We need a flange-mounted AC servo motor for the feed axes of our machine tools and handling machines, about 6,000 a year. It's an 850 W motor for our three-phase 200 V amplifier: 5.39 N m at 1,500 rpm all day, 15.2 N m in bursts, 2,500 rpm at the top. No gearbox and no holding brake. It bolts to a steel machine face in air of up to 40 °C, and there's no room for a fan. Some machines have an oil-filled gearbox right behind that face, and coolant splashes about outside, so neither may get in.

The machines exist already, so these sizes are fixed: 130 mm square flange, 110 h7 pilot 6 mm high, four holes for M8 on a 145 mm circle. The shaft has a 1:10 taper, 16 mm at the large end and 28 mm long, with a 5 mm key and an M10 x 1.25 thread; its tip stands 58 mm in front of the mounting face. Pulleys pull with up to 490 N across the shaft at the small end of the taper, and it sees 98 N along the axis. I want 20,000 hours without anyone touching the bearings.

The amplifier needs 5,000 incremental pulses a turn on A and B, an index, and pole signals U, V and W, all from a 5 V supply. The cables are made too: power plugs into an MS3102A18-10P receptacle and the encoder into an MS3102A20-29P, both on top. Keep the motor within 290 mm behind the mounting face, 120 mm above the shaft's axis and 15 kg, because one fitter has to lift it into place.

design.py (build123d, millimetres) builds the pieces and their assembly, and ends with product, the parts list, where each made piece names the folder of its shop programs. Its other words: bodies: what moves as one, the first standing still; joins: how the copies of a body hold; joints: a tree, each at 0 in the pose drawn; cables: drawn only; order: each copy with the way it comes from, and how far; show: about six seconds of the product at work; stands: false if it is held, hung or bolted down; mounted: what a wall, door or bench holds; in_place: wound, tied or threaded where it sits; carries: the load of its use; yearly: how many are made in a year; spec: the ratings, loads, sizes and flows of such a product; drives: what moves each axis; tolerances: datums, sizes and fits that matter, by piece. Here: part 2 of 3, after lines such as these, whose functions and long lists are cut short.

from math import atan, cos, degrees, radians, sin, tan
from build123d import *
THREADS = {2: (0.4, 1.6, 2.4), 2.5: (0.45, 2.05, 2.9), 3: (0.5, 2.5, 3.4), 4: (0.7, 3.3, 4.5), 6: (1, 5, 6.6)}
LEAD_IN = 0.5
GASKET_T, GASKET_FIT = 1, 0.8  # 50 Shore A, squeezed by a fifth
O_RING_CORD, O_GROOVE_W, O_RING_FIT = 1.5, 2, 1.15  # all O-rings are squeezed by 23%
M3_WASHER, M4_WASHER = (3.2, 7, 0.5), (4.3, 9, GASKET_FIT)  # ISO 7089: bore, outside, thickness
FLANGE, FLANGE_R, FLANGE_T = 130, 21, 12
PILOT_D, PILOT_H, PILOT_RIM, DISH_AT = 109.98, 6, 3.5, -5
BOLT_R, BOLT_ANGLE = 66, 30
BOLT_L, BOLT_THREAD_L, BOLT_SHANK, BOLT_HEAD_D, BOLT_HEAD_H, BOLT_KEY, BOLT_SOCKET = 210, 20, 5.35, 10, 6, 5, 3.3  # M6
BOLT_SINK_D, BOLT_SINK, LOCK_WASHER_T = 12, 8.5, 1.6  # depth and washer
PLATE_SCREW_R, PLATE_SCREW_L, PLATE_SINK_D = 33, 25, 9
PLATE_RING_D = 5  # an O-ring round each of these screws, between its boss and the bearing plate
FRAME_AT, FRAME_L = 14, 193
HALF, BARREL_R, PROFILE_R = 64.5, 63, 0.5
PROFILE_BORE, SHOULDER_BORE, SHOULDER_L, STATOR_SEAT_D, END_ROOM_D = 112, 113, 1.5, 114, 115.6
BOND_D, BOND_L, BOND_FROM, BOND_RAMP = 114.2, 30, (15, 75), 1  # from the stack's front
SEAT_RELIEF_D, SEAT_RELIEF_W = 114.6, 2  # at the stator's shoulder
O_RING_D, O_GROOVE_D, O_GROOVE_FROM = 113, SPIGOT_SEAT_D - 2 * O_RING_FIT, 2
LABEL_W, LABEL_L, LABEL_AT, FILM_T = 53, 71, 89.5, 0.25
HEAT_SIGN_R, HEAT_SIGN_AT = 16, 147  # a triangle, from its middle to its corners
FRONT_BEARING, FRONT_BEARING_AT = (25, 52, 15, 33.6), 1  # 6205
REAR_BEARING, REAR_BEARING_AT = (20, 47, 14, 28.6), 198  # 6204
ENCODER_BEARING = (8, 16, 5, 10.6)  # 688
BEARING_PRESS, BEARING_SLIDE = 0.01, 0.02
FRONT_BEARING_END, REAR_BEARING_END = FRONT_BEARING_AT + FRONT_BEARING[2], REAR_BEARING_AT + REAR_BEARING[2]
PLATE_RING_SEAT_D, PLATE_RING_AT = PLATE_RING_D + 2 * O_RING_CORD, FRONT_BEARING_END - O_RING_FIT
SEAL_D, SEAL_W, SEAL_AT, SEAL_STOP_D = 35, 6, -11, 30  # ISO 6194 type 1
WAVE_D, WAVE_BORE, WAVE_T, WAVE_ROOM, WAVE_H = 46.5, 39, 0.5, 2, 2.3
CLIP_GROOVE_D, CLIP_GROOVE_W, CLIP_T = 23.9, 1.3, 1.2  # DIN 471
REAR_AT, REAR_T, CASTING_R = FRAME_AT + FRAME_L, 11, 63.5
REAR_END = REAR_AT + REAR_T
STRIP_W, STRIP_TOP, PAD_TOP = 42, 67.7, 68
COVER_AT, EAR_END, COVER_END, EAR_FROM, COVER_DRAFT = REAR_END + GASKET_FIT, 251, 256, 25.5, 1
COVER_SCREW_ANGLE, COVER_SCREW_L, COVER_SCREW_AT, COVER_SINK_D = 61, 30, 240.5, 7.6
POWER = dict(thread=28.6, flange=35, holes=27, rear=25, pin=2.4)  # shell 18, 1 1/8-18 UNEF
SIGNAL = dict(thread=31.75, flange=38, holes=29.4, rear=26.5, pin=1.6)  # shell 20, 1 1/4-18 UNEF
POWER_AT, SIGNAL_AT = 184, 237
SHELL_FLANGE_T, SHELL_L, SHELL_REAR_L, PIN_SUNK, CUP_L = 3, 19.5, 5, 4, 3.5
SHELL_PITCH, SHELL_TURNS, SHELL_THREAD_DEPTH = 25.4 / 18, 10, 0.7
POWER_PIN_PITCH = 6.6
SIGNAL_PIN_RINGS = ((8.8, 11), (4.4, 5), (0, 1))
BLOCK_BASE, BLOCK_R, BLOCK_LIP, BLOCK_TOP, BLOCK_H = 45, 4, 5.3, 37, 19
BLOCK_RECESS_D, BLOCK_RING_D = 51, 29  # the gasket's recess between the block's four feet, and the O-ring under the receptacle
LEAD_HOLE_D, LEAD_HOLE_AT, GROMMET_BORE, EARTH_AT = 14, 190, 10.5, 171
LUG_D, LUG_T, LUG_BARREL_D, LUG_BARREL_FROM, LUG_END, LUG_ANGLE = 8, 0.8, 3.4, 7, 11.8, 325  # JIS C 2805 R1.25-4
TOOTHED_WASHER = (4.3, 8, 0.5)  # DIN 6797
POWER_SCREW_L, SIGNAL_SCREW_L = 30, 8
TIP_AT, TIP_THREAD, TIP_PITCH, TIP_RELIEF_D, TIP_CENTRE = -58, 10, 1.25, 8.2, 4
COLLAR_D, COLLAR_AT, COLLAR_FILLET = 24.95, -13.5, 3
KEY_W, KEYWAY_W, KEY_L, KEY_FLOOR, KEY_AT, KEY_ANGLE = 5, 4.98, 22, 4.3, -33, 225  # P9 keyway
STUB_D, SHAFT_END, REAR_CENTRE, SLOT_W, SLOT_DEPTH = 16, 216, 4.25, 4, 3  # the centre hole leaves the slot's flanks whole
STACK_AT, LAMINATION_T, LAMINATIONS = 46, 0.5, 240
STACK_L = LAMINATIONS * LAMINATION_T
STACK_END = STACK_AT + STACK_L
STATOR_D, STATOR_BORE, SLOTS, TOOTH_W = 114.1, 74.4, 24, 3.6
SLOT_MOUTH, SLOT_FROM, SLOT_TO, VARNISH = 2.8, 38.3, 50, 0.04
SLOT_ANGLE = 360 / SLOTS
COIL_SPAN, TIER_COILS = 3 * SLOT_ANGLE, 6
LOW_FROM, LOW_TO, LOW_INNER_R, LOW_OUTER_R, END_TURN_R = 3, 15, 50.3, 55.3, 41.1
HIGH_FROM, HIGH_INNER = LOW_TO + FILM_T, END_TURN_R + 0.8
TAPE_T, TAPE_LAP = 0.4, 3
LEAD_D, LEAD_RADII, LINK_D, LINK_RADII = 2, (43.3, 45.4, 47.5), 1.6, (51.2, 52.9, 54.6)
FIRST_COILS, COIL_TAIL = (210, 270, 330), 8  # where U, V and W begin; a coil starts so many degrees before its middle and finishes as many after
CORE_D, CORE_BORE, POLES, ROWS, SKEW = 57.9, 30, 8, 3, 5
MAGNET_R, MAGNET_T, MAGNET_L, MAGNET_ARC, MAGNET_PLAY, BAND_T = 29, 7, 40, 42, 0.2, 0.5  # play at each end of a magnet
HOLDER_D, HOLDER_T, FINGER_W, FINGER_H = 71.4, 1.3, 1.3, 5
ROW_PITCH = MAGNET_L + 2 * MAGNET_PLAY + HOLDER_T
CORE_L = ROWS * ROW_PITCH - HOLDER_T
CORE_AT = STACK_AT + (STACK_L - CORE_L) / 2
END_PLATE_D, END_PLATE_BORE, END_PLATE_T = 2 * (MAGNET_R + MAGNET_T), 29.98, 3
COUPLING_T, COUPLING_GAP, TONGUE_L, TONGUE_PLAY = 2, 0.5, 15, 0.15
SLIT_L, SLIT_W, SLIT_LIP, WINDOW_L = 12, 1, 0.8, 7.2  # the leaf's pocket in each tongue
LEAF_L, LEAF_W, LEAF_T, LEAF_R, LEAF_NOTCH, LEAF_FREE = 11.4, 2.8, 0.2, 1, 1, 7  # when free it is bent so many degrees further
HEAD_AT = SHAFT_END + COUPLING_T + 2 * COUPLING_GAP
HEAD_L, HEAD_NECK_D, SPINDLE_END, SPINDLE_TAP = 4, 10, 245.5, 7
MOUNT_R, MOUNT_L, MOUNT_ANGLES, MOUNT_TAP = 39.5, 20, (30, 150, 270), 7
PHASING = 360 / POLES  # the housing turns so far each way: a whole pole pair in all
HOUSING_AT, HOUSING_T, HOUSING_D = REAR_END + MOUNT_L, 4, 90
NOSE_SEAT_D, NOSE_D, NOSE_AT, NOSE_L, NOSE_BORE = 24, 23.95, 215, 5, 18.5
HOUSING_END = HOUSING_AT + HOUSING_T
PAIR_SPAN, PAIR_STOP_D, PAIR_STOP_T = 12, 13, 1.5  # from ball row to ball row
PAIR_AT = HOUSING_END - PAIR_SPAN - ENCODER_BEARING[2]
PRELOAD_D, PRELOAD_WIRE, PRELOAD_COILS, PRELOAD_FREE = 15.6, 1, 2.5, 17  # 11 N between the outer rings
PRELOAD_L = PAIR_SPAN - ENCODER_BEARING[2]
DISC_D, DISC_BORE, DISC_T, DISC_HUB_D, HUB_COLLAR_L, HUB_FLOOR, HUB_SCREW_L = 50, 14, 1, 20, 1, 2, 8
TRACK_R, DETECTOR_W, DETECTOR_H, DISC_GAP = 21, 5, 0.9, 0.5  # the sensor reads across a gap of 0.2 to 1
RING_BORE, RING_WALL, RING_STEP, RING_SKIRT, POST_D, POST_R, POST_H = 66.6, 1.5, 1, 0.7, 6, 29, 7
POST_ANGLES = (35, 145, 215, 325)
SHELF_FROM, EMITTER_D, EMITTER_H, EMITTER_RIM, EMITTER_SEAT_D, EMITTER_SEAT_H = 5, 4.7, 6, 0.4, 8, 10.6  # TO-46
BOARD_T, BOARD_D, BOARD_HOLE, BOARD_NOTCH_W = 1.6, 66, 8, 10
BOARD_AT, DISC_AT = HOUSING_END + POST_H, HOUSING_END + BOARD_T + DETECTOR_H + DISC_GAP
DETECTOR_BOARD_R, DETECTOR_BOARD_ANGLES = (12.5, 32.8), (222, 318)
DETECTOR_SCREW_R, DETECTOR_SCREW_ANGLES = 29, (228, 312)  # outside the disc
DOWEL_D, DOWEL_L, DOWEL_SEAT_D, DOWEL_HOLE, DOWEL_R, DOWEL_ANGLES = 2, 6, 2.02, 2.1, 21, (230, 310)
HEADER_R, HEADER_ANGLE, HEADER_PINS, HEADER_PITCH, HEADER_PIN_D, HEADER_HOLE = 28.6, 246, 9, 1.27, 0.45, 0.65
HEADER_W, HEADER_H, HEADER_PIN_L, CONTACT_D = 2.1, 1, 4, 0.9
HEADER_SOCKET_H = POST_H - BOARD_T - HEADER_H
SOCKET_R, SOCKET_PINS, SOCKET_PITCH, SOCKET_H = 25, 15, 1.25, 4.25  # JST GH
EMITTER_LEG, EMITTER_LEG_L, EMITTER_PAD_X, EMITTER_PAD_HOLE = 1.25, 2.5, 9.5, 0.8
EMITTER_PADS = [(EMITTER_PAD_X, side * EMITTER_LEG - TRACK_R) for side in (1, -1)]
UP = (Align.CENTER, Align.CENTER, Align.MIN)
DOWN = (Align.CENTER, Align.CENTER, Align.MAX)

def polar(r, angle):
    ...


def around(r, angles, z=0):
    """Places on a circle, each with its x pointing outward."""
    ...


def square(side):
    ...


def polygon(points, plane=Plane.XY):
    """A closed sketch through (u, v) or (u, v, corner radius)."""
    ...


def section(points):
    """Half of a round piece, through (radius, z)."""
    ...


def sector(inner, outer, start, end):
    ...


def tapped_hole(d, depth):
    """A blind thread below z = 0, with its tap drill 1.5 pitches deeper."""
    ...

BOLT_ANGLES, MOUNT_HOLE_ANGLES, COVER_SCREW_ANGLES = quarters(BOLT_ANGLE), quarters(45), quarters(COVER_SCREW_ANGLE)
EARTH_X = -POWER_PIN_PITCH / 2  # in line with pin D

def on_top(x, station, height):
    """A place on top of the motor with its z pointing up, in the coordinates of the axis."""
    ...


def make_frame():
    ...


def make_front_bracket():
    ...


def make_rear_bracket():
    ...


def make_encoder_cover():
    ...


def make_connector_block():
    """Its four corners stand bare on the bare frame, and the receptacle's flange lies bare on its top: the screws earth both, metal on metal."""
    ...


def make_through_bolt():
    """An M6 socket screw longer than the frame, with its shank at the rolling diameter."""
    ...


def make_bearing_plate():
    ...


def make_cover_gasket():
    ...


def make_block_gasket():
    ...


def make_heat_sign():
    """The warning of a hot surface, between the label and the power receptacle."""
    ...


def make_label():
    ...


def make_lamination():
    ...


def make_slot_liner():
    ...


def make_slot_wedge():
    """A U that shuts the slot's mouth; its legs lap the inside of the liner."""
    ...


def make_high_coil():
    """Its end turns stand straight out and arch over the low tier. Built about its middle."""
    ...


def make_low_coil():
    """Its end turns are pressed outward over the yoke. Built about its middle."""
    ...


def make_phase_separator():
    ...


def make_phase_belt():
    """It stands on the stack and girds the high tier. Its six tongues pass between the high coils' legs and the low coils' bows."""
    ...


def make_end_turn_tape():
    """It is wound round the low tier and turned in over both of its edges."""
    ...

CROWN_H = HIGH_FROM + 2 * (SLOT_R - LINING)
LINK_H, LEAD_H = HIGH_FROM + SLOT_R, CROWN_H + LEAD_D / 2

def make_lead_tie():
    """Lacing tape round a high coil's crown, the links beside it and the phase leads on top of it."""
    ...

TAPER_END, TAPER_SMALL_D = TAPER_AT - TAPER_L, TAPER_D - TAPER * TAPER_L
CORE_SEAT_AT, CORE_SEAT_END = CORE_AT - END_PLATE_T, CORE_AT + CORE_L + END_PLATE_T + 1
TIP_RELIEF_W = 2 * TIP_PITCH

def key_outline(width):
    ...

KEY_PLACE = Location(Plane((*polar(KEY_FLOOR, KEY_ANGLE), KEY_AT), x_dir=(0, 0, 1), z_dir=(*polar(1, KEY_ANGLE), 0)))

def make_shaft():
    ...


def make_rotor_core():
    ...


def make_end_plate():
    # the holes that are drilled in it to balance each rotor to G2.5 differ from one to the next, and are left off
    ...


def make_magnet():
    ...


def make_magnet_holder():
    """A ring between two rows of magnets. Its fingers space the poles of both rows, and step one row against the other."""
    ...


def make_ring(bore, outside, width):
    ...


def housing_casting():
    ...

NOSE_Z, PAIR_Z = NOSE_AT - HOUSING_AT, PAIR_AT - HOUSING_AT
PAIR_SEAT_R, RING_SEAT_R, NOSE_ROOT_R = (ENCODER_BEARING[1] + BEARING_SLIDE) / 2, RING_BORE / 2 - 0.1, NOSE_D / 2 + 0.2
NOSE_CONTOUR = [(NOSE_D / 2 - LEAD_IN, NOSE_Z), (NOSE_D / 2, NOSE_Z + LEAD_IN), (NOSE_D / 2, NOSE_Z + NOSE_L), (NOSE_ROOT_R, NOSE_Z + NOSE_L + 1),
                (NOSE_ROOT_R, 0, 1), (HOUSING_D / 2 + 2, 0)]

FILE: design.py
NOSE_BORE_CONTOUR = [(NOSE_BORE / 2 + LEAD_IN, NOSE_Z), (NOSE_BORE / 2, NOSE_Z + LEAD_IN), (NOSE_BORE / 2, PAIR_Z - PAIR_STOP_T), (PAIR_STOP_D / 2, PAIR_Z - PAIR_STOP_T)]
PAIR_CONTOUR = [(PAIR_SEAT_R + 0.3, HOUSING_T), (PAIR_SEAT_R, HOUSING_T - 0.3), (PAIR_SEAT_R, PAIR_Z), (PAIR_STOP_D / 2, PAIR_Z)]
DECK_CONTOUR = [(RING_SEAT_R - 0.3, HOUSING_T), (RING_SEAT_R, HOUSING_T - 0.3), (RING_SEAT_R, HOUSING_T - RING_STEP), (HOUSING_D / 2 + 2, HOUSING_T - RING_STEP)]
DETECTOR_HOLES = [polar(DETECTOR_SCREW_R, a) for a in DETECTOR_SCREW_ANGLES]
DOWEL_HOLES = [polar(DOWEL_R, a) for a in DOWEL_ANGLES]


def make_encoder_housing():
    """It turns on its nose, under three screws in long slots, until the pole signals match the winding's voltage."""
    with BuildPart() as housing:
        add(housing_casting())
        revolve(section([*NOSE_BORE_CONTOUR[::-1], *NOSE_CONTOUR, *DECK_CONTOUR[::-1], *PAIR_CONTOUR]), Axis.Z, mode=Mode.INTERSECT)
        with BuildSketch():
            for angle in MOUNT_ANGLES:
                SlotArc(Edge.make_circle(MOUNT_R, start_angle=angle - PHASING, end_angle=angle + PHASING), THREADS[3][2])
        extrude(amount=HOUSING_T, both=True, mode=Mode.SUBTRACT)
        with Locations(around(POST_R, POST_ANGLES)):
            Hole(2.5 / 2)  # M2.5
        with Locations(DETECTOR_HOLES):
            Hole(2 / 2)  # M2
        with Locations(DOWEL_HOLES):
            Hole(DOWEL_SEAT_D / 2)  # reamed, with room for retaining compound
    return housing.part


SPINDLE_L, SPINDLE_R = SPINDLE_END - HEAD_AT, (ENCODER_BEARING[0] - BEARING_SLIDE) / 2
SPINDLE_CONTOUR = [(SPINDLE_R - LEAD_IN, SPINDLE_L), (SPINDLE_R, SPINDLE_L - LEAD_IN), (SPINDLE_R, PAIR_AT - HEAD_AT),
                   (HEAD_NECK_D / 2, PAIR_AT - HEAD_AT), (HEAD_NECK_D / 2, HEAD_L), (STUB_D / 2, HEAD_L), (STUB_D / 2, 0)]


def make_encoder_shaft():
    with BuildPart() as shaft:
        revolve(section([(0, 0), (0, SPINDLE_L), *SPINDLE_CONTOUR]), Axis.Z)
        Box(SLOT_W, 2 * STUB_D, SLOT_DEPTH, align=UP, mode=Mode.SUBTRACT)
        with Locations((0, 0, SPINDLE_L)):
            add(tapped_hole(3, SPINDLE_TAP), mode=Mode.SUBTRACT)
    return shaft.part


DISC_HUB_BORE, DISC_SEAT_D = ENCODER_BEARING[0], DISC_BORE - 0.1
DISC_Z, HUB_FLOOR_Z = DISC_AT - HOUSING_END, SPINDLE_END - HOUSING_END
DISC_HUB_L = HUB_FLOOR_Z + HUB_FLOOR
DISC_HUB_CONTOUR = [(HEAD_NECK_D / 2, 0), (HEAD_NECK_D / 2, HUB_COLLAR_L), (DISC_HUB_D / 2, HUB_COLLAR_L), (DISC_HUB_D / 2, DISC_Z), (DISC_SEAT_D / 2, DISC_Z),
                    (DISC_SEAT_D / 2, DISC_HUB_L - 0.3), (DISC_SEAT_D / 2 - 0.3, DISC_HUB_L)]
HUB_BORE_CONTOUR = [(DISC_HUB_BORE / 2 + 0.3, 0), (DISC_HUB_BORE / 2, 0.3), (DISC_HUB_BORE / 2, HUB_FLOOR_Z), (THREADS[3][2] / 2, HUB_FLOOR_Z)]


def make_disc_hub():
    """A cap that one screw draws onto the spindle's end, which sets the disc's gap. Its collar backs the rear bearing's inner ring."""
    with BuildPart() as hub:
        revolve(section([*DISC_HUB_CONTOUR, (THREADS[3][2] / 2, DISC_HUB_L), *HUB_BORE_CONTOUR[::-1]]), Axis.Z)
    return hub.part


def make_preload_spring():
    """It pushes the outer rings of the encoder's bearings apart, which takes out their play."""
    with BuildPart() as spring:
        Cylinder(PRELOAD_D / 2, PRELOAD_L, align=UP)
        Hole(PRELOAD_D / 2 - PRELOAD_WIRE)
    return spring.part


SLIT_FROM = SLOT_W / 2 - TONGUE_PLAY - SLIT_LIP - SLIT_W
TONGUE_PLACES = [Location((0, 0, 0), (180, 0, 0)), Location((0, 0, COUPLING_T), (0, 0, 90))]


def make_coupling():
    """The slider of an Oldham coupling: two tongues at right angles, with play in their slots. Each has a pocket for a leaf spring."""
    with BuildPart() as tongue:
        with BuildSketch():
            with Locations((0, -TONGUE_PLAY / 2)):
                RectangleRounded(TONGUE_L, SLOT_W - TONGUE_PLAY, 1)
        extrude(amount=SLOT_DEPTH)
        chamfer(tongue.faces().sort_by(Axis.Z)[-1].edges(), 0.3)
        with BuildSketch():
            with Locations((0, SLIT_FROM)):
                Rectangle(SLIT_L, SLIT_W, align=(Align.CENTER, Align.MIN))
                Rectangle(WINDOW_L, SLOT_W, align=(Align.CENTER, Align.MIN))
        extrude(amount=SLOT_DEPTH, mode=Mode.SUBTRACT)
    with BuildPart() as slider:
        with BuildSketch():
            Circle(STUB_D / 2)
        extrude(amount=COUPLING_T, taper=1)
        with Locations(TONGUE_PLACES):
            add(tongue.part)
    return slider.part


LEAF_RISE = SLOT_W / 2 - SLIT_FROM - LEAF_T + 0.05  # to the tip of its V, which the bend rounds off
LEAF_ANGLE = degrees(atan(2 * LEAF_RISE / LEAF_L))


def make_coupling_spring():
    """A leaf that holds a tongue against one flank of its slot with 3.4 N. The slider then shifts with 1 N, and passes 22 N mm
    without backlash, where the encoder takes 14 at peak acceleration. The notch leads the leaf into the slot."""
    end, (out, up) = LEAF_L / 2, polar(LEAF_T, 90 - LEAF_ANGLE)
    with BuildPart() as leaf:
        extrude(polygon([(-end, 0), (0, LEAF_RISE, LEAF_R), (end, 0), (end + out, up), (0, LEAF_RISE + LEAF_T / cos(radians(LEAF_ANGLE)), LEAF_R + LEAF_T),
                         (-end - out, up)]), LEAF_W, dir=(0, 0, 1))
        extrude(section([(-2 * LEAF_NOTCH, LEAF_W), (-LEAF_NOTCH / 2, LEAF_W - LEAF_NOTCH), (LEAF_NOTCH / 2, LEAF_W - LEAF_NOTCH), (2 * LEAF_NOTCH, LEAF_W)]),
                SLOT_W, both=True, mode=Mode.SUBTRACT)
    return leaf.part


def make_dust_ring():
    """A ring round the disc, with the posts of the main board and the emitter's seat."""
    inner, top, shelf_l = RING_BORE / 2, POST_H + BOARD_T, RING_BORE / 2 - TRACK_R
    with BuildPart() as ring:
        revolve(section([(inner, -RING_SKIRT), (inner + RING_WALL, -RING_SKIRT), (inner + RING_WALL - 0.12, top), (inner + 0.12, top),
                         (inner, 0)]), Axis.Z)
        with BuildSketch():
            with Locations(around(POST_R, POST_ANGLES)):
                Circle(POST_D / 2)
                Rectangle(inner - POST_R + 0.7, 2, align=(Align.MIN, Align.CENTER))
        extrude(amount=POST_H, taper=1)
        with BuildSketch(Plane.XY.offset(SHELF_FROM)):
            with Locations((0, -TRACK_R)):
                Rectangle(EMITTER_SEAT_D - 1, shelf_l + 0.5, align=(Align.CENTER, Align.MAX))
        extrude(amount=RING_WALL, taper=1)
        with BuildSketch(Plane.XY.offset(SHELF_FROM)):
            with Locations((0, -TRACK_R)):
                Rectangle(RING_WALL, shelf_l + 0.5, align=(Align.CENTER, Align.MAX))
        extrude(amount=top - SHELF_FROM - 1, taper=1)
        with Locations((0, -TRACK_R, SHELF_FROM)):
            Cone(EMITTER_SEAT_D / 2 + 0.15, EMITTER_SEAT_D / 2, EMITTER_SEAT_H - SHELF_FROM, align=UP)
            Cone(EMITTER_D / 2 + 0.02, EMITTER_D / 2 + 0.1, EMITTER_SEAT_H - SHELF_FROM, align=UP, mode=Mode.SUBTRACT)
        with Locations(around(POST_R, POST_ANGLES)):
            Cone(THREADS[2.5][2] / 2 - 0.1, THREADS[2.5][2] / 2, POST_H, align=UP, mode=Mode.SUBTRACT)
    return ring.part


HEADER_PLACE = Location((*polar(HEADER_R, HEADER_ANGLE), 0), (0, 0, HEADER_ANGLE))
HEADER_POINTS = [tuple((HEADER_PLACE * Pos(0, (k - (HEADER_PINS - 1) / 2) * HEADER_PITCH)).position)[:2] for k in range(HEADER_PINS)]


def main_board_outline():
    with BuildSketch() as sketch:
        Circle(BOARD_D / 2)
        Circle(BOARD_HOLE / 2, mode=Mode.SUBTRACT)
        with Locations((0, -TRACK_R - BOARD_D / 4)):
            SlotCenterToCenter(BOARD_D / 2, BOARD_NOTCH_W, rotation=90, mode=Mode.SUBTRACT)
    return sketch.sketch


def make_main_board():
    with BuildPart() as board:
        extrude(main_board_outline(), BOARD_T)
        with Locations(around(POST_R, POST_ANGLES)):
            Hole(2.7 / 2)
        with Locations(HEADER_POINTS):
            Hole(HEADER_HOLE / 2)
        with Locations(EMITTER_PADS):
            Hole(EMITTER_PAD_HOLE / 2)
    return board.part


def detector_board_outline():
    with BuildSketch() as sketch:
        add(sector(*DETECTOR_BOARD_R, *DETECTOR_BOARD_ANGLES))
        fillet(sketch.vertices(), 1)
    return sketch.sketch


def make_detector_board():
    with BuildPart() as board:
        extrude(detector_board_outline(), BOARD_T, dir=(0, 0, 1))
        with Locations(DETECTOR_HOLES):
            Hole(2.2 / 2)
        with Locations(DOWEL_HOLES):
            Hole(DOWEL_HOLE / 2)
    return board.part


# ---------------------------------------------------------------- bought parts

def ball_track(bearing, play=0):
    bore, outside, width, _ = bearing
    with BuildPart() as track:
        with Locations((0, 0, width / 2)):
            Torus((bore + outside) / 4, 0.145 * (outside - bore) + play)
    return track.part


def make_inner_ring(bearing):
    bore, _, width, shoulder = bearing
    with BuildPart() as ring:
        add(make_ring(bore, shoulder, width))
        chamfer(ring.edges().filter_by(GeomType.CIRCLE).group_by(SortBy.RADIUS)[0], 0.3)
        add(ball_track(bearing, 0.02), mode=Mode.SUBTRACT)
    return ring.part


def make_outer_ring(bearing):
    _, outside, width, shoulder = bearing
    with BuildPart() as ring:
        add(make_ring(shoulder + 0.6, outside, width))
        chamfer(ring.edges().filter_by(GeomType.CIRCLE).group_by(SortBy.RADIUS)[-1], 0.3)
        add(ball_track(bearing))
    return ring.part


def make_oil_seal():
    """Its open side and its lip face the oil of the driven gearbox."""
    outer, lip, back = SEAL_D / 2 + 0.1, COLLAR_D / 2 - 0.3, SEAL_W - 1.6
    with BuildPart() as seal:
        revolve(section([(lip + 1, SEAL_W), (outer - 0.4, SEAL_W), (outer, SEAL_W - 0.5), (outer, 0.5), (outer - 0.4, 0), (outer - 1.4, 0), (outer - 1.4, back),
                         (lip + 2.4, back), (lip + 2.4, 0.6, 0.5), (lip + 1, 0.6), (lip, 1.6), (lip + 1, back)]), Axis.Z)
    return seal.part


def make_o_ring(bore):
    with BuildPart() as ring:
        Torus((bore + O_RING_CORD) / 2, O_RING_CORD / 2)
    return ring.part


def make_wave_washer():
    """Three waves, which press with 70 N."""
    swing = (WAVE_H - WAVE_T) / 2
    rims = [Edge.make_spline([Vector(*polar(d / 2, a), swing * (1 + cos(radians(3 * a)))) for a in range(0, 360, 10)], periodic=True) for d in (WAVE_BORE, WAVE_D)]
    with BuildPart() as washer:
        add(Solid.extrude(Face.make_surface_from_curves(*rims), (0, 0, WAVE_T)))
    return washer.part


def make_retaining_ring():
    bore = CLIP_GROOVE_D / 2
    with BuildPart() as ring:
        with BuildSketch():
            with Locations((-0.6, 0)):
                Circle(bore + 2.4)
            with Locations((bore + 1.6, 0)):
                RectangleRounded(5, 11, 2)
            Circle(bore, mode=Mode.SUBTRACT)
            Rectangle(2 * bore, 2, align=(Align.MIN, Align.CENTER), mode=Mode.SUBTRACT)
            with Locations((bore + 2, 3.2), (bore + 2, -3.2)):
                Circle(1, mode=Mode.SUBTRACT)
        extrude(amount=CLIP_T)
    return ring.part


def make_key():
    with BuildPart() as key:
        extrude(key_outline(KEY_W), KEY_W)
    return key.part


def make_socket_screw(length, d=4, head=7, key=3):
    with BuildPart() as screw:
        revolve(section([(0, -length), (0.4 * d, -length), (d / 2, 0.1 * d - length), (d / 2, 0), (head / 2, 0), (head / 2, 0.9 * d), (0.45 * head, d), (0, d)]), Axis.Z)
        with BuildSketch(Plane.XY.offset(d)):
            RegularPolygon(key / 2, 6, major_radius=False)
        extrude(amount=-0.55 * d, mode=Mode.SUBTRACT)
    return screw.part


def make_countersunk_screw(length):
    with BuildPart() as screw:
        revolve(section([(0, -length), (1.6, -length), (2, 0.4 - length), (2, -2.48), (4.48, 0), (0, 0)]), Axis.Z)
        with BuildSketch():
            RegularPolygon(1.25, 6, major_radius=False)
        extrude(amount=-1.8, mode=Mode.SUBTRACT)
    return screw.part


def make_pan_screw(d, length):
    head, high = {2: (4, 1.6), 2.5: (5, 2.1), 3: (5.6, 2.4), 4: (8, 3.1)}[d]
    with BuildPart() as screw:
        revolve(section([(0, -length), (0.38 * d, -length), (d / 2, 0.12 * d - length), (d / 2, 0), (head / 2, 0), (head / 2, high, 0.55 * high), (0, high)]), Axis.Z)
        with BuildSketch(Plane.XY.offset(high)):
            Rectangle(0.55 * head, 0.12 * head)
            Rectangle(0.12 * head, 0.55 * head)
        extrude(amount=-0.6 * high, mode=Mode.SUBTRACT)
    return screw.part


def make_dowel():
    with BuildPart() as dowel:
        Cylinder(DOWEL_D / 2, DOWEL_L, align=UP)
        chamfer(dowel.edges().filter_by(GeomType.CIRCLE), 0.2)
    return dowel.part


def make_mount():
    """A hexagon spacer with an M3 stud below and an M3 hole above."""
    with BuildPart() as mount:
        with BuildSketch():
            RegularPolygon(5.5 / 2, 6, major_radius=False)
        extrude(amount=MOUNT_L)
        Cylinder(3 / 2, 6, align=DOWN)
        with Locations((0, 0, MOUNT_L)):
            add(tapped_hole(3, MOUNT_TAP + 1), mode=Mode.SUBTRACT)
    return mount.part


def shell_flange(size):
    with BuildSketch() as sketch:
        RectangleRounded(size["flange"], size["flange"], 3.5)
        Circle(size["rear"] / 2, mode=Mode.SUBTRACT)
        with Locations(square(size["holes"])):
            Circle(3.2 / 2, mode=Mode.SUBTRACT)
    return sketch.sketch


def insert_blank(size):
    """The insulator, with the bead that holds it in the shell."""
    with BuildPart() as blank:
        with Locations((0, 0, -SHELL_REAR_L)):
            Cylinder(size["rear"] / 2 - 1.2, SHELL_REAR_L + INSERT_TOP, align=UP)
        with Locations((0, 0, SHELL_FLANGE_T / 2)):
            Cylinder(size["rear"] / 2 - 0.6, 2)
    return blank.part


def make_shell(size):
    """A receptacle's shell, from the underside of its flange."""
    crest, rear, top = size["thread"] / 2, size["rear"] / 2, SHELL_FLANGE_T + SHELL_L
    root, bore = crest - SHELL_THREAD_DEPTH, crest - 2.2
    thread = [(r, SHELL_FLANGE_T + 2.3 + (turn + part) * SHELL_PITCH) for turn in range(SHELL_TURNS) for r, part in ((root, 0), (crest, 0.4), (crest, 0.6))]
    with BuildPart() as shell:
        extrude(shell_flange(size), SHELL_FLANGE_T)
        revolve(section([(rear - 1.2, -SHELL_REAR_L), (rear, -SHELL_REAR_L), (rear, SHELL_FLANGE_T / 2), (root, SHELL_FLANGE_T / 2), *thread, (crest - 1.2, top - 2.7),
                         (crest - 1.2, top - 0.3), (crest - 1.5, top), (bore, top), (bore, INSERT_TOP), (rear - 1.2, INSERT_TOP)]), Axis.Z)
        add(insert_blank(size), mode=Mode.SUBTRACT)
        with Locations((0, bore, INSERT_TOP)):  # the key that clocks the plug
            Box(2, 2, top - INSERT_TOP - 2, align=UP)
    return shell.part


INSERT_TOP = SHELL_FLANGE_T + 3
POWER_PINS = [(y, x) for x, y in square(POWER_PIN_PITCH)]  # MIL-STD-1651 insert 18-10: A, B, C, D run clockwise from the key, seen on the pins
SIGNAL_PINS = [polar(r, 90 + 360 * (k + 0.5) / n) for r, n in SIGNAL_PIN_RINGS for k in range(n)]


def make_insert(size, pins):
    with BuildPart() as insert:
        add(insert_blank(size))
        with Locations(pins):
            add(make_pin(size), mode=Mode.SUBTRACT)
    return insert.part


def make_pin(size):
    r, tip, cup = size["pin"] / 2, SHELL_FLANGE_T + SHELL_L - PIN_SUNK, -SHELL_REAR_L - CUP_L
    with BuildPart() as pin:
        revolve(section([(0, cup), (r, cup), (r, tip, 0.9 * r), (0, tip)]), Axis.Z)
        Cylinder(r + 0.5, 2)  # its collar
    return pin.part


def make_shell_gasket(size):
    with BuildPart() as gasket:
        extrude(shell_flange(size), GASKET_T)
    return gasket.part


def make_grommet():
    bore, neck, wall = GROMMET_BORE / 2, LEAD_HOLE_D / 2, HALF - END_ROOM_D / 2 + 0.6
    with BuildPart() as grommet:
        revolve(section([(bore, 1.5, 0.6), (neck + 1.3, 1.5, 0.6), (neck + 1.3, 0), (neck, 0), (neck, -wall), (neck + 0.8, -wall),
                         (neck - 0.4, -wall - 1.5), (bore, -wall - 1.5, 0.6)]), Axis.Z)
    return grommet.part


def make_earth_lug():
    with BuildPart() as lug:
        with BuildSketch():
            Circle(LUG_D / 2)
            Rectangle(LUG_BARREL_FROM + 1, LUG_BARREL_D - 0.4, align=(Align.MIN, Align.CENTER))
            Circle(4.3 / 2, mode=Mode.SUBTRACT)
        extrude(amount=LUG_T)
        with BuildSketch(Plane.YZ.offset(LUG_BARREL_FROM)):
            with Locations((0, LUG_BARREL_D / 2 - 0.1)):
                Circle(LUG_BARREL_D / 2)
        extrude(amount=LUG_END - LUG_BARREL_FROM)
    return lug.part


def make_emitter():
    """A TO-46 can with a collimating lens, its base on z = 0 and its legs cropped."""
    can = EMITTER_D / 2
    with BuildPart() as lamp:
        revolve(section([(0, 0), (can + 0.35, 0), (can + 0.35, EMITTER_RIM), (can, EMITTER_RIM), (can, EMITTER_H, 1.8), (0, EMITTER_H)]), Axis.Z)
        with Locations((0, EMITTER_LEG), (0, -EMITTER_LEG)):
            Box(0.45, 0.45, EMITTER_LEG_L, align=DOWN)
    return lamp.part


def make_detector():
    """QFN 32 with a window. it reads every track in push-pull, and regulates the emitter."""
    with BuildPart() as chip:
        Box(DETECTOR_W, DETECTOR_W, DETECTOR_H, align=UP)
    return chip.part


def make_header_pin():
    with BuildPart() as pin:
        Cylinder(HEADER_PIN_D / 2, HEADER_PIN_L, align=UP)
    return pin.part


def make_header():
    with BuildPart() as header:
        Box(HEADER_W, HEADER_PINS * HEADER_PITCH, HEADER_H, align=UP)
        with GridLocations(0, HEADER_PITCH, 1, HEADER_PINS):
            Hole(HEADER_PIN_D / 2)
    return header.part


def make_header_socket():
    """It hangs under the main board, which can so be lifted off with the dust ring."""
    with BuildPart() as socket:
        Box(HEADER_W, HEADER_PINS * HEADER_PITCH + 0.4, HEADER_SOCKET_H, align=DOWN)
        with GridLocations(0, HEADER_PITCH, 1, HEADER_PINS):
            Hole(CONTACT_D / 2)
    return socket.part


def make_socket_contact():
    with BuildPart() as contact:
        Cylinder(CONTACT_D / 2, HEADER_SOCKET_H, align=DOWN)
        Cylinder(HEADER_PIN_D / 2, BOARD_T + 0.8, align=UP)
        with Locations((0, 0, -HEADER_SOCKET_H)):
            Cylinder(HEADER_PIN_D / 2 - 0.01, HEADER_PIN_L - HEADER_H + 0.5, align=UP, mode=Mode.SUBTRACT)
    return contact.part


PLUG_W, PLUG_H, PLUG_FROM, PLUG_TO = SOCKET_PINS * SOCKET_PITCH + 1, 2.8, -0.6, 5


def make_socket():
    with BuildPart() as socket:
        with Locations((0, 0.45)):
            Box(PLUG_W + 2.2, 4.1, SOCKET_H, align=UP)
        with Locations((0, 0, 0.7)):
            add(make_plug(PLUG_H - 0.04), mode=Mode.SUBTRACT)
    return socket.part


def make_plug(height=PLUG_H):
    with BuildPart() as plug:
        with Locations((0, PLUG_FROM)):
            Box(PLUG_W, PLUG_TO - PLUG_FROM, height, align=(Align.CENTER, Align.MIN, Align.MIN))
            with Locations((PLUG_W / 2, 0, PLUG_H / 2)):  # its key
                Box(0.5, PLUG_TO - PLUG_FROM, 1, align=(Align.MIN, Align.MIN, Align.MIN))
    return plug.part


# ---------------------------------------------------------------- places

AXIS = Location(Plane((0, 0, FLANGE / 2), x_dir=(-1, 0, 0), z_dir=(0, 1, 0)))
FLIP = Location((0, 0, 0), (180, 0, 0))


def at(station, angle=0, r=0):
    """A place on the axis, or r from it, turned by angle."""
    return AXIS * Location((*polar(r, angle), station), (0, 0, angle))


def top(station, height, x=0):
    return AXIS * on_top(x, station, height)


POWER_ON, SIGNAL_ON = HALF + BLOCK_H, PAD_TOP + GASKET_FIT
SQUEEZE = (GASKET_T - GASKET_FIT) / 2
STACK_MIDDLE, STACK_TURN = STACK_AT + STACK_L / 2, SLOT_ANGLE / 2
SLOT_ANGLES = [STACK_TURN + k * SLOT_ANGLE for k in range(SLOTS)]
LOW_ANGLES = [k * 360 / TIER_COILS for k in range(TIER_COILS)]
HIGH_ANGLES = [a + 180 / TIER_COILS for a in LOW_ANGLES]
TIE_ANGLES = [a for a in HIGH_ANGLES if a != 90]  # all but the one under the grommet
COUPLING_PLACE = at(SHAFT_END + COUPLING_GAP)
BOARD_END = BOARD_AT + BOARD_T
EMITTER_PLACE = at(HOUSING_END + EMITTER_SEAT_H + EMITTER_RIM) * Pos(0, -TRACK_R) * FLIP
PLUG_PLACE = at(BOARD_END + 0.7) * Pos(0, SOCKET_R)
LUG_PLACE = top(EARTH_AT, HALF + TOOTHED_WASHER[2], EARTH_X) * Rot(0, 0, LUG_ANGLE)


# ---------------------------------------------------------------- wiring

def via(place, point, way):
    """A point of a cable and its direction, given in the coordinates of place."""
    start = (place * Pos(point)).position
    heading = ((place * Pos(Vector(point) + Vector(way))).position - start).normalized()
    return ["housing", [round(v, 2) for v in start], [round(v, 3) for v in heading]]


def round_via(r, angle, z, turn=1, out=0, back=0):
    """The same on a circle about the axis, along which the cable runs."""
    return via(at(z, angle, r), (0, 0, 0), (out, turn, back))


def cable(d, colour, through):
    return {"d": d, "finish": f"{colour} plastic", "through": through}


def power_leads():
    """Pins A, B and C through the grommet, and round the crowns of the winding to the start of each phase's first coil; pin D to the earth lug.
    Untied, the leads' arcs give the slack to lift the receptacle for soldering. They are tied down before the rotor goes in."""
    shell, grommet, down, cup = top(POWER_AT, POWER_ON), top(LEAD_HOLE_AT, HALF), (0, 0, -1), -SHELL_REAR_L - CUP_L
    *pins, earth = [via(shell, (x, y, cup), down) for x, y in POWER_PINS]
    crown, run = STACK_END + CROWN_H, STACK_END + LEAD_H

    def round_crowns(r, turn, coil):
        end = coil if turn > 0 else coil - 360
        return [*(round_via(r, a, run, turn) for a in range(90 + 30 * turn, end, 30 * turn)), round_via(r, coil - COIL_TAIL, crown - 0.4, turn, 0, -0.3)]

    u = [pins[0], via(grommet, (0.9, 2.8, 0.8), (-0.5, -1.3, -1)), via(grommet, (0.5, -1.5, -8), (0.1, -0.1, -1)), via(grommet, (4.5, -2.2, -18), (1, 0, -1)),
         *round_crowns(LEAD_RADII[0], -1, FIRST_COILS[0])]
    v, w = ([pin, via(grommet, (-turn * POWER_PIN_PITCH / 2, 1.5, -8), (0, -0.1, -1)), *round_crowns(r, turn, coil)]
            for pin, r, turn, coil in zip(pins[1:], LEAD_RADII[1:], (-1, 1), FIRST_COILS[1:]))
    loop = [via(top(POWER_AT, HALF + 3), (*polar(r, a), 0), (*polar(1, a + 90 - out), rise))
            for r, a, out, rise in ((6.5, 210, 40, -0.1), (12.5, 275, 15, 0), (12, 355, -10, 0))]
    lug = via(LUG_PLACE, (LUG_END, 0, LUG_BARREL_D / 2), (-1, 0, 0))
    return [cable(LEAD_D, colour, way) for colour, way in (("red", u), ("white", v), ("black", w), ("green", [earth, *loop, lug]))]


def coil_links():
    """Each phase runs high, low, high, low through four coils 90 degrees apart, from finish to start; the finishes of the last coils meet in the star."""
    run, low, low_r = STACK_END + LINK_H, STACK_END + LOW_TO, (LOW_INNER_R + LOW_OUTER_R - TAPE_LAP) / 2
    leave = {"high": lambda a: round_via(SLOT_TO - 0.8, a + COIL_TAIL, run, out=0.4), "low": lambda a: round_via(low_r, a + COIL_TAIL, low, back=0.6)}
    reach = {"high": lambda a: round_via(SLOT_TO - 0.8, a - COIL_TAIL, run, out=-0.4), "low": lambda a: round_via(low_r, a - COIL_TAIL, low, back=-0.6)}
    links = []
    for first, r in zip((*FIRST_COILS[1:], FIRST_COILS[0]), LINK_RADII):
        for k, (start, end) in enumerate((("high", "low"), ("low", "high"), ("high", "low"))):
            a = first + 90 * k
            links.append(cable(LINK_D, "yellow", [leave[start](a), *(round_via(r, a + step, run) for step in (28, 45, 62)), reach[end](a + 90)]))
    for a in (first + 270 for first in FIRST_COILS[:-1]):  # the star's links pass through a tie, and outside the next coil's start
        links.append(cable(LINK_D, "yellow", [leave["low"](a), round_via(low_r, a + 30, low + 2), *(round_via(LINK_RADII[-1], a + step, low + 1.5) for step in (44, 54)),
                                              round_via(low_r, a + 60 + COIL_TAIL, low, out=-0.6, back=-0.6)]))
    return links

def encoder_leads():
    """Fifteen leads from the board's plug to the receptacle, and two from the emitter to the board.
    The fifteen lie in a loop beside the dust ring, so that the cover comes off far enough to unplug them."""
    shell, cup = top(SIGNAL_AT, SIGNAL_ON), -SHELL_REAR_L - CUP_L
    colours = ("red", "black", "green", *(c for c in ("blue", "yellow", "orange", "violet", "brown", "grey") for c in (c, "white")))
    out_r, back_r, out_at, back_at = 43, 54, BOARD_END + 2, SIGNAL_AT
    leads = []
    for k, (colour, (x, y)) in enumerate(zip(colours, sorted(SIGNAL_PINS[:SOCKET_PINS]))):
        row, layer = k // 3 - 2, k % 3 - 1  # its place in the bundle
        leads.append(cable(0.9, colour, [
            via(PLUG_PLACE, ((k - SOCKET_PINS // 2) * SOCKET_PITCH, PLUG_TO, PLUG_H / 2), (0, 1, 0)),
            *(round_via(out_r + row, a, out_at + layer) for a in (135, 180)),
            round_via((out_r + back_r) / 2, 190 - row, (out_at + back_at) / 2 + layer, 0, back_r - out_r, back_at - out_at),
            *(round_via(back_r - row, a, back_at + layer, -1) for a in (180, 130)), via(shell, (x, y, cup), (0, 0, 1))]))
    legs = HOUSING_END + EMITTER_SEAT_H + EMITTER_RIM + EMITTER_LEG_L - 0.5
    return leads + [cable(0.9, colour, [via(AXIS, (0, y, legs), (1, 0, 0)), via(AXIS, (x / 2, y, legs), (1, 0, 0)), via(AXIS, (x, y, BOARD_END), (0, 0, -1))])
                    for colour, (x, y) in zip(("red", "black"), EMITTER_PADS)]


if __name__ == "__main__":
    lamination, liner, wedge, separator = make_lamination(), make_slot_liner(), make_slot_wedge(), make_phase_separator()
    low_coil, high_coil, magnet, end_plate, o_ring = make_low_coil(), make_high_coil(), make_magnet(), make_end_plate(), make_o_ring(O_RING_D)
    small_inner, small_outer = make_inner_ring(ENCODER_BEARING), make_outer_ring(ENCODER_BEARING)
    bolt, cover_screw = make_through_bolt(), make_socket_screw(COVER_SCREW_L)
    lock_washer, toothed_washer = make_ring(6.1, 9.9, LOCK_WASHER_T), make_ring(*TOOTHED_WASHER)
    gasket_washer, mount_washer = make_ring(*M4_WASHER), make_ring(*M3_WASHER)
    tape, belt, tie, holder = make_end_turn_tape(), make_phase_belt(), make_lead_tie(), make_magnet_holder()
    plate_ring, leaf, dowel = make_o_ring(PLATE_RING_D), make_coupling_spring(), make_dowel()
    plate_screw, power_screw, signal_screw = make_countersunk_screw(PLATE_SCREW_L), make_pan_screw(3, POWER_SCREW_L), make_pan_screw(3, SIGNAL_SCREW_L)
    mount, mount_screw, board_screw, detector_screw = make_mount(), make_pan_screw(3, 8), make_pan_screw(2.5, 12), make_pan_screw(2, 5)
    power_pin, signal_pin, header_pin, contact = make_pin(POWER), make_pin(SIGNAL), make_header_pin(), make_socket_contact()
    assembly = Compound(children=[
        at(FRAME_AT) * make_frame(),  # Frame-1
        at(0) * make_front_bracket(),  # Front bracket-1
        at(REAR_AT) * make_rear_bracket(),  # Rear bracket-1
        at(COVER_AT) * make_encoder_cover(),  # Encoder cover-1
        at(REAR_END - SQUEEZE) * make_cover_gasket(),  # Cover gasket-1
        *[at(REAR_END, a, BOLT_R) * gasket_washer for a in COVER_SCREW_ANGLES],  # Gasket washer
        top(LABEL_AT, HALF) * make_label(),  # Label-1
        top(HEAT_SIGN_AT, HALF) * make_heat_sign(),  # Heat sign-1
        at(FRAME_AT + O_GROOVE_FROM + O_GROOVE_W / 2) * o_ring,  # O-ring-1
        at(REAR_AT - O_GROOVE_FROM - O_GROOVE_W / 2) * o_ring,  # O-ring-2
        *[at(BOLT_SINK - LOCK_WASHER_T, a, BOLT_R) * FLIP * bolt for a in BOLT_ANGLES],  # Through bolt
        *[at(BOLT_SINK - LOCK_WASHER_T, a, BOLT_R) * lock_washer for a in BOLT_ANGLES],  # Lock washer
        *[at(COVER_SCREW_AT, a, BOLT_R) * cover_screw for a in COVER_SCREW_ANGLES],  # Cover screw
        at(SEAL_AT) * make_oil_seal(),  # Oil seal-1
        at(FRONT_BEARING_AT) * make_outer_ring(FRONT_BEARING),  # Front bearing outer ring-1
        at(FRONT_BEARING_AT) * make_inner_ring(FRONT_BEARING),  # Front bearing inner ring-1
        at(FRONT_BEARING_END) * make_bearing_plate(),  # Bearing plate-1
        *[at(DISH_AT, a, PLATE_SCREW_R) * FLIP * plate_screw for a in (0, 180)],  # Plate screw
        *[at(PLATE_RING_AT + O_RING_FIT / 2, a, PLATE_SCREW_R) * plate_ring for a in (0, 180)],  # Plate O-ring
        at(REAR_BEARING_AT) * make_outer_ring(REAR_BEARING),  # Rear bearing outer ring-1
        at(REAR_BEARING_AT) * make_inner_ring(REAR_BEARING),  # Rear bearing inner ring-1
        at(REAR_BEARING_END + (WAVE_ROOM - WAVE_H) / 2) * make_wave_washer(),  # Wave washer-1
        *[at(STACK_AT + k * LAMINATION_T, STACK_TURN) * lamination for k in range(LAMINATIONS)],  # Lamination
        *[at(STACK_AT, a) * liner for a in SLOT_ANGLES],  # Slot liner
        *[at(STACK_AT, a) * wedge for a in SLOT_ANGLES],  # Slot wedge
        *[at(STACK_MIDDLE, a) * low_coil for a in LOW_ANGLES],  # Low coil
        *[at(STACK_MIDDLE, a) * high_coil for a in HIGH_ANGLES],  # High coil
        *[at(z, a) * separator for z in (STACK_AT - HIGH_FROM, STACK_END + LOW_TO) for a in HIGH_ANGLES],  # Phase separator
        *[at(z) * tape for z in (STACK_AT - LOW_TO, STACK_END + LOW_FROM)],  # End turn tape
        at(STACK_AT, HIGH_ANGLES[0]) * FLIP * belt,  # Phase belt-1
        at(STACK_END, HIGH_ANGLES[0]) * belt,  # Phase belt-2
        *[at(STACK_END, a) * tie for a in TIE_ANGLES],  # Lead tie
        at(0) * make_shaft(),  # Shaft-1
        AXIS * KEY_PLACE * make_key(),  # Key-1
        at(FRONT_BEARING_AT - CLIP_T) * make_retaining_ring(),  # Retaining ring-1
        at(CORE_AT) * make_rotor_core(),  # Rotor core-1
        at(CORE_SEAT_AT) * end_plate,  # End plate-1
        at(CORE_AT + CORE_L) * end_plate,  # End plate-2
        *[at(CORE_AT + row * ROW_PITCH - HOLDER_T, (row - 1) * SKEW) * holder for row in range(1, ROWS)],  # Magnet holder
        *[at(CORE_AT + MAGNET_PLAY + row * ROW_PITCH, pole * 360 / POLES + row * SKEW) * magnet for row in range(ROWS) for pole in range(POLES)],  # Magnet
        at(CORE_AT) * make_ring(END_PLATE_D, END_PLATE_D + 2 * BAND_T, CORE_L),  # Magnet band-1
        COUPLING_PLACE * make_coupling(),  # Coupling-1
        *[COUPLING_PLACE * place * Pos(0, SLIT_FROM) * leaf for place in TONGUE_PLACES],  # Coupling spring
        at(HOUSING_AT) * make_encoder_housing(),  # Encoder housing-1
        *[at(REAR_END, a, MOUNT_R) * mount for a in MOUNT_ANGLES],  # Encoder mount
        *[at(HOUSING_END - RING_STEP, a, MOUNT_R) * mount_washer for a in MOUNT_ANGLES],  # Mount washer
        *[at(HOUSING_END - RING_STEP + M3_WASHER[2], a, MOUNT_R) * mount_screw for a in MOUNT_ANGLES],  # Mount screw
        *[at(z) * small_outer for z in (PAIR_AT, PAIR_AT + PAIR_SPAN)],  # Encoder bearing outer ring
        *[at(z) * small_inner for z in (PAIR_AT, PAIR_AT + PAIR_SPAN)],  # Encoder bearing inner ring
        at(PAIR_AT + ENCODER_BEARING[2]) * make_preload_spring(),  # Preload spring-1
        at(HEAD_AT) * make_encoder_shaft(),  # Encoder shaft-1
        at(HOUSING_END) * make_disc_hub(),  # Disc hub-1
        at(DISC_AT) * make_ring(DISC_BORE, DISC_D, DISC_T),  # Code disc-1
        at(HOUSING_END + DISC_HUB_L) * make_pan_screw(3, HUB_SCREW_L),  # Hub screw-1
        *[at(HOUSING_AT, a, DOWEL_R) * dowel for a in DOWEL_ANGLES],  # Detector dowel
        at(HOUSING_END) * make_detector_board(),  # Detector board-1
        *[at(HOUSING_END + BOARD_T, a, DETECTOR_SCREW_R) * detector_screw for a in DETECTOR_SCREW_ANGLES],  # Detector screw
        at(HOUSING_END + BOARD_T) * Pos(0, -TRACK_R) * make_detector(),  # Photodetector-1
        at(HOUSING_END + BOARD_T) * HEADER_PLACE * make_header(),  # Stacking header-1
        *[at(HOUSING_END + BOARD_T) * Pos(p) * header_pin for p in HEADER_POINTS],  # Header pin
        at(HOUSING_END) * make_dust_ring(),  # Dust ring-1
        EMITTER_PLACE * make_emitter(),  # Emitter-1
        at(BOARD_AT) * make_main_board(),  # Main board-1
        at(BOARD_AT) * HEADER_PLACE * make_header_socket(),  # Header socket-1
        *[at(BOARD_AT) * Pos(p) * contact for p in HEADER_POINTS],  # Socket contact
        *[at(BOARD_END, a, POST_R) * board_screw for a in POST_ANGLES],  # Board screw
        at(BOARD_END) * Pos(0, SOCKET_R) * make_socket(),  # Board socket-1
        PLUG_PLACE * make_plug(),  # Board plug-1
        top(LEAD_HOLE_AT, HALF) * make_grommet(),  # Grommet-1
        top(EARTH_AT, HALF, EARTH_X) * toothed_washer,  # Earth washer-1
        LUG_PLACE * make_earth_lug(),  # Earth lug-1
        LUG_PLACE * Pos(0, 0, LUG_T) * make_pan_screw(4, 8),  # Earth screw-1
        top(POWER_AT, HALF - SQUEEZE) * make_block_gasket(),  # Block gasket-1
        top(POWER_AT, HALF) * make_connector_block(),  # Connector block-1
        top(POWER_AT, POWER_ON - O_RING_FIT / 2) * make_o_ring(BLOCK_RING_D),  # Power O-ring-1
        top(POWER_AT, POWER_ON) * make_shell(POWER),  # Power shell-1
        top(POWER_AT, POWER_ON) * make_insert(POWER, POWER_PINS),  # Power insert-1
        *[top(POWER_AT, POWER_ON) * Pos(p) * power_pin for p in POWER_PINS],  # Power pin
        *[top(POWER_AT, POWER_ON + SHELL_FLANGE_T) * Pos(p) * power_screw for p in square(POWER["holes"])],  # Power screw
        top(SIGNAL_AT, PAD_TOP - SQUEEZE) * make_shell_gasket(SIGNAL),  # Signal gasket-1
        top(SIGNAL_AT, SIGNAL_ON) * make_shell(SIGNAL),  # Signal shell-1
        top(SIGNAL_AT, SIGNAL_ON) * make_insert(SIGNAL, SIGNAL_PINS),  # Signal insert-1
        *[top(SIGNAL_AT, SIGNAL_ON) * Pos(p) * signal_pin for p in SIGNAL_PINS],  # Signal pin
        *[top(SIGNAL_AT, SIGNAL_ON + SHELL_FLANGE_T) * Pos(p) * signal_screw for p in square(SIGNAL["holes"])],  # Signal screw
    ])


def copies(name, count, first=1):
    return [f"{name}-{k}" for k in range(first, first + count)]


def made(name, material, finish, **more):
    return {name: {"folder": name.lower().replace(" ", "_"), "material": material, "finish": finish, **more}}


def bought(name, what, finish=None, material=None, **more):
    return {name: {"bought": what, **{k: v for k, v in (("finish", finish), ("material", material)) if v}, **more}}


def put(names, way, travel):
    return {"put": names if isinstance(names, list) else [names], "from": way, "travel": travel}


def slot_of(angle):
    return round((angle - STACK_TURN) / SLOT_ANGLE) % SLOTS + 1


FRONT, REAR, ABOVE = [0, -1, 0], [0, 1, 0], [0, 0, 1]
PAINT = "black paint"
LAMINAS, MAGNETS = copies("Lamination", LAMINATIONS), copies("Magnet", POLES * ROWS)
COILS = dict(zip(copies("Low coil", TIER_COILS) + copies("High coil", TIER_COILS), LOW_ANGLES + HIGH_ANGLES))
WIRE = "enamelled copper wire 1.12 mm, class F, 36 turns"
POWER_UNIT, SIGNAL_UNIT = "receptacle MS3102A18-10P, 4 pins, 23 A 500 V", "receptacle MS3102A20-29P, 17 pins, 13 A"
HEADER_UNIT, HEADER_CONTACTS = f"pin header 1 x {HEADER_PINS}, 1.27 mm", copies("Header pin", HEADER_PINS)
SOCKET_UNIT, SOCKET_CONTACTS = f"socket strip 1 x {HEADER_PINS}, 1.27 mm", copies("Socket contact", HEADER_PINS)
POWER_PARTS = ["Power shell-1", "Power insert-1", *copies("Power pin", len(POWER_PINS))]
SIGNAL_PARTS = ["Signal shell-1", "Signal insert-1", *copies("Signal pin", len(SIGNAL_PINS))]
# Screws that go in with medium thread lock, and what they go into. It seals their threads, and a hand's driver undoes it.
LOCKED = [("Plate screw", 2, "Bearing plate-1"), ("Power screw", 4, "Frame-1"), ("Signal screw", 4, "Encoder cover-1"),
          ("Cover screw", 4, "Rear bracket-1"), ("Encoder mount", 3, "Rear bracket-1"), ("Board screw", 4, "Encoder housing-1"),
          ("Detector screw", 2, "Encoder housing-1"), ("Hub screw", 1, "Encoder shaft-1")]


def sheets(start, end):
    """The laminations between two distances from the stack's front."""
    return LAMINAS[round(start / LAMINATION_T):round(end / LAMINATION_T)]


BONDED = [sheet for z in BOND_FROM for sheet in sheets(z, z + BOND_L)]
SHRUNK = [sheet for sheet in sheets(SEAT_RELIEF_W, STACK_L) if not any(sheet in sheets(z - BOND_RAMP, z + BOND_L + BOND_RAMP) for z in BOND_FROM)]


def magnet_row(row):
    return [put(MAGNETS[row * POLES + pole], [-cos(radians(a := pole * 360 / POLES + row * SKEW)), 0, sin(radians(a))], 20) for pole in range(POLES)]


product = {
    "name": "AC servo motor, 850 W, 130 mm flange",
    "yearly": 6000,
    "pieces": {
        **made("Frame", "aluminium 6063-T6", PAINT),  # masked under the connector block
        **made("Front bracket", "aluminium A380", PAINT),  # its flange face is masked and stays bright
        **made("Rear bracket", "aluminium A380", PAINT, threads=[
            {"male": False, "d": 6, "pitch": 1, "from": [*polar(BOLT_R, a), 0], "to": [*polar(BOLT_R, a), REAR_T]} for a in BOLT_ANGLES]),
        **made("Encoder cover", "aluminium A380", PAINT),
        **made("Connector block", "aluminium A380", PAINT),  # masked on its feet and under the receptacle
        **made("Cover gasket", "rubber NBR", "black rubber"),
        **made("Block gasket", "rubber NBR", "black rubber"),
        **made("Label", "PET", "white plastic"),
        **made("Heat sign", "PET", "yellow plastic"),
        **made("Through bolt", "bolt steel 23MnB4", "blackened steel", threads=[
            {"male": True, "d": 6, "pitch": 1, "from": [0, 0, BOLT_THREAD_L - BOLT_L], "to": [0, 0, -BOLT_L]}]),
        **made("Bearing plate", "structural steel S355", "zinc steel"),
        **made("Lamination", "electrical steel M400-50A", "steel"),  # the welded stack is ground as one, not each sheet
        # for class F the polyester of liners, wedges, separators and belts is faced with aramid paper
        **made("Slot liner", "PET", "white plastic"),
        **made("Slot wedge", "PET", "white plastic"),
        **made("Phase separator", "PET", "white plastic"),
        **made("Phase belt", "PET", "white plastic"),
        **made("Shaft", "steel C45", "steel", threads=[
            {"male": True, "d": TIP_THREAD, "pitch": TIP_PITCH, "from": [0, 0, TIP_AT], "to": [0, 0, TAPER_END - TIP_RELIEF_W]}]),
        **made("Rotor core", "structural steel S355", "steel"),
        **made("End plate", "brass C260", "brass"),
        **made("Magnet holder", "PBT-GF30", "black plastic"),
        **made("Coupling", "PBT-GF30", "black plastic"),  # its tongues and leaves are greased for life
        **made("Coupling spring", "stainless spring steel 301", "stainless steel", flexible=True),
        **made("Preload spring", "stainless steel 304", "stainless steel"),
        **made("Encoder housing", "aluminium A380", "aluminium"),
        **made("Encoder shaft", "stainless steel 303", "stainless steel"),
        **made("Disc hub", "aluminium 6061-T6", "aluminium"),
        **made("Dust ring", "PBT-GF30", "black plastic"),
        **made("Main board", "FR4", "green plastic"),
        **made("Detector board", "FR4", "green plastic"),
        **bought("Low coil", WIRE, "copper", "copper", grams=120),
        **bought("High coil", WIRE, "copper", "copper", grams=116),
        **bought("End turn tape", "glass-cloth insulating tape, class F, 19 wide", "#d8c48a plastic", "glass fibre", grams=4),
        **bought("Lead tie", "braided glass lacing tape, class F, 1.5 wide", "#d8c48a plastic", "glass fibre", grams=0.1),
        **bought("Magnet", "ferrite arc magnet Y33H, 0.42 T, R29 x R36 x 40", "dark grey ceramic", "ferrite", grams=33),
        **bought("Magnet band", "resin-impregnated glass banding tape", "#d8c48a plastic", "glass fibre", grams=26),
        **bought("Front bearing outer ring", "BEARING 6205"), **bought("Front bearing inner ring", "BEARING 6205"),
        **bought("Rear bearing outer ring", "BEARING 6204"), **bought("Rear bearing inner ring", "BEARING 6204"),
        **bought("Encoder bearing outer ring", "BEARING 688"), **bought("Encoder bearing inner ring", "BEARING 688"),
        **bought("Wave washer", "bearing preload wave washer 39 x 46.5 x 0.5, free height 3.5", "blackened steel", "spring steel", flexible=True, grams=2),
        **bought("Retaining ring", "retaining ring DIN 471 25 x 1.2", "blackened steel", "spring steel", flexible=True, grams=2),
        **bought("Oil seal", "rotary shaft seal SC 25 x 35 x 6", "black rubber", "rubber NBR", grams=5),
        **bought("O-ring", f"ORING {O_RING_D}x{O_RING_CORD}", "black rubber", "rubber NBR"),
        **bought("Plate O-ring", f"ORING {PLATE_RING_D}x{O_RING_CORD}", "black rubber", "rubber NBR"),
        **bought("Power O-ring", f"ORING {BLOCK_RING_D}x{O_RING_CORD}", "black rubber", "rubber NBR"),
        **bought("Key", f"parallel key DIN 6885 A {KEY_W} x {KEY_W} x {KEY_L}", "steel", "steel C45", grams=4),
        **bought("Lock washer", "spring lock washer DIN 7980 M6", "blackened steel", "spring steel", grams=0.6),
        **bought("Cover screw", f"ISO4762 M4x{COVER_SCREW_L}", "blackened steel"),
        **bought("Plate screw", f"ISO10642 M4x{PLATE_SCREW_L}", "blackened steel"),
        **bought("Power screw", f"ISO7045 M3x{POWER_SCREW_L}", "blackened steel"),
        **bought("Signal screw", f"ISO7045 M3x{SIGNAL_SCREW_L}", "blackened steel"),
        **bought("Earth screw", "ISO7045 M4x8"), **bought("Mount screw", "ISO7045 M3x8"),
        **bought("Board screw", "ISO7045 M2.5x12"), **bought("Detector screw", "ISO7045 M2x5"),
        **bought("Hub screw", f"ISO7045 M3x{HUB_SCREW_L}"), **bought("Detector dowel", f"ISO2338 {DOWEL_D}x{DOWEL_L}"),
        **bought("Gasket washer", "ISO7089 M4"), **bought("Mount washer", "ISO7089 M3"),
        **bought("Earth washer", "toothed lock washer DIN 6797 A 4.3", "zinc steel", "spring steel", grams=0.1),
        **bought("Encoder mount", f"hexagon spacer M3 x {MOUNT_L}, male-female", "brass", "brass", grams=4.3, threads=[
            {"male": True, "d": 3, "pitch": 0.5, "from": [0, 0, 0], "to": [0, 0, -6]},
            {"male": False, "d": 3, "pitch": 0.5, "from": [0, 0, MOUNT_L], "to": [0, 0, MOUNT_L - MOUNT_TAP - 1]}]),
        **bought("Code disc", "chrome-on-glass code disc, 1250 lines, index and 8-pole tracks", "clear", "glass", grams=4.5),
        **bought("Photodetector", "phased-array encoder sensor, A B Z U V W, fourfold interpolation, lamp regulator, 5 V, 1 MHz, to 120 C, QFN 32",
                 "black plastic", "epoxy", grams=0.1),
        **bought("Emitter", "collimated infrared LED 850 nm, 50 mA, to 125 C, TO-46", "nickel", "steel", grams=0.3),
        **bought("Stacking header", HEADER_UNIT, "black plastic", "PA6", grams=0.03),
        **bought("Header pin", HEADER_UNIT, "gold", "brass", grams=0.005),
        **bought("Header socket", SOCKET_UNIT, "black plastic", "PA6", grams=0.1),
        **bought("Socket contact", SOCKET_UNIT, "gold", "phosphor bronze", grams=0.02),
        **bought("Board socket", "socket JST SM15B-GHS-TB", "white plastic", "PA6", grams=0.5),
        **bought("Board plug", "keyed plug JST GHR-15V-S", "white plastic", "PBT-GF30", grams=0.4),
        **bought("Grommet", "cable grommet 10.5 x 14 x 8", "black rubber", "rubber NBR", grams=1),
        **bought("Earth lug", "ring terminal R1.25-4", "tin", "copper", grams=0.6),
        **bought("Signal gasket", "MIL-DTL-5015 flange gasket, shell 20", "black rubber", "rubber CR", grams=1),
        **bought("Power shell", POWER_UNIT, "#4c5d4c paint", "aluminium", grams=16),
        **bought("Power insert", POWER_UNIT, "#25382e plastic", "bakelite", grams=7),
        **bought("Power pin", POWER_UNIT, "silver", "brass", grams=1),
        **bought("Signal shell", SIGNAL_UNIT, "#3e3a2c paint", "aluminium", grams=19),
        **bought("Signal insert", SIGNAL_UNIT, "#25382e plastic", "bakelite", grams=8),
        **bought("Signal pin", SIGNAL_UNIT, "silver", "brass", grams=0.4),
    },
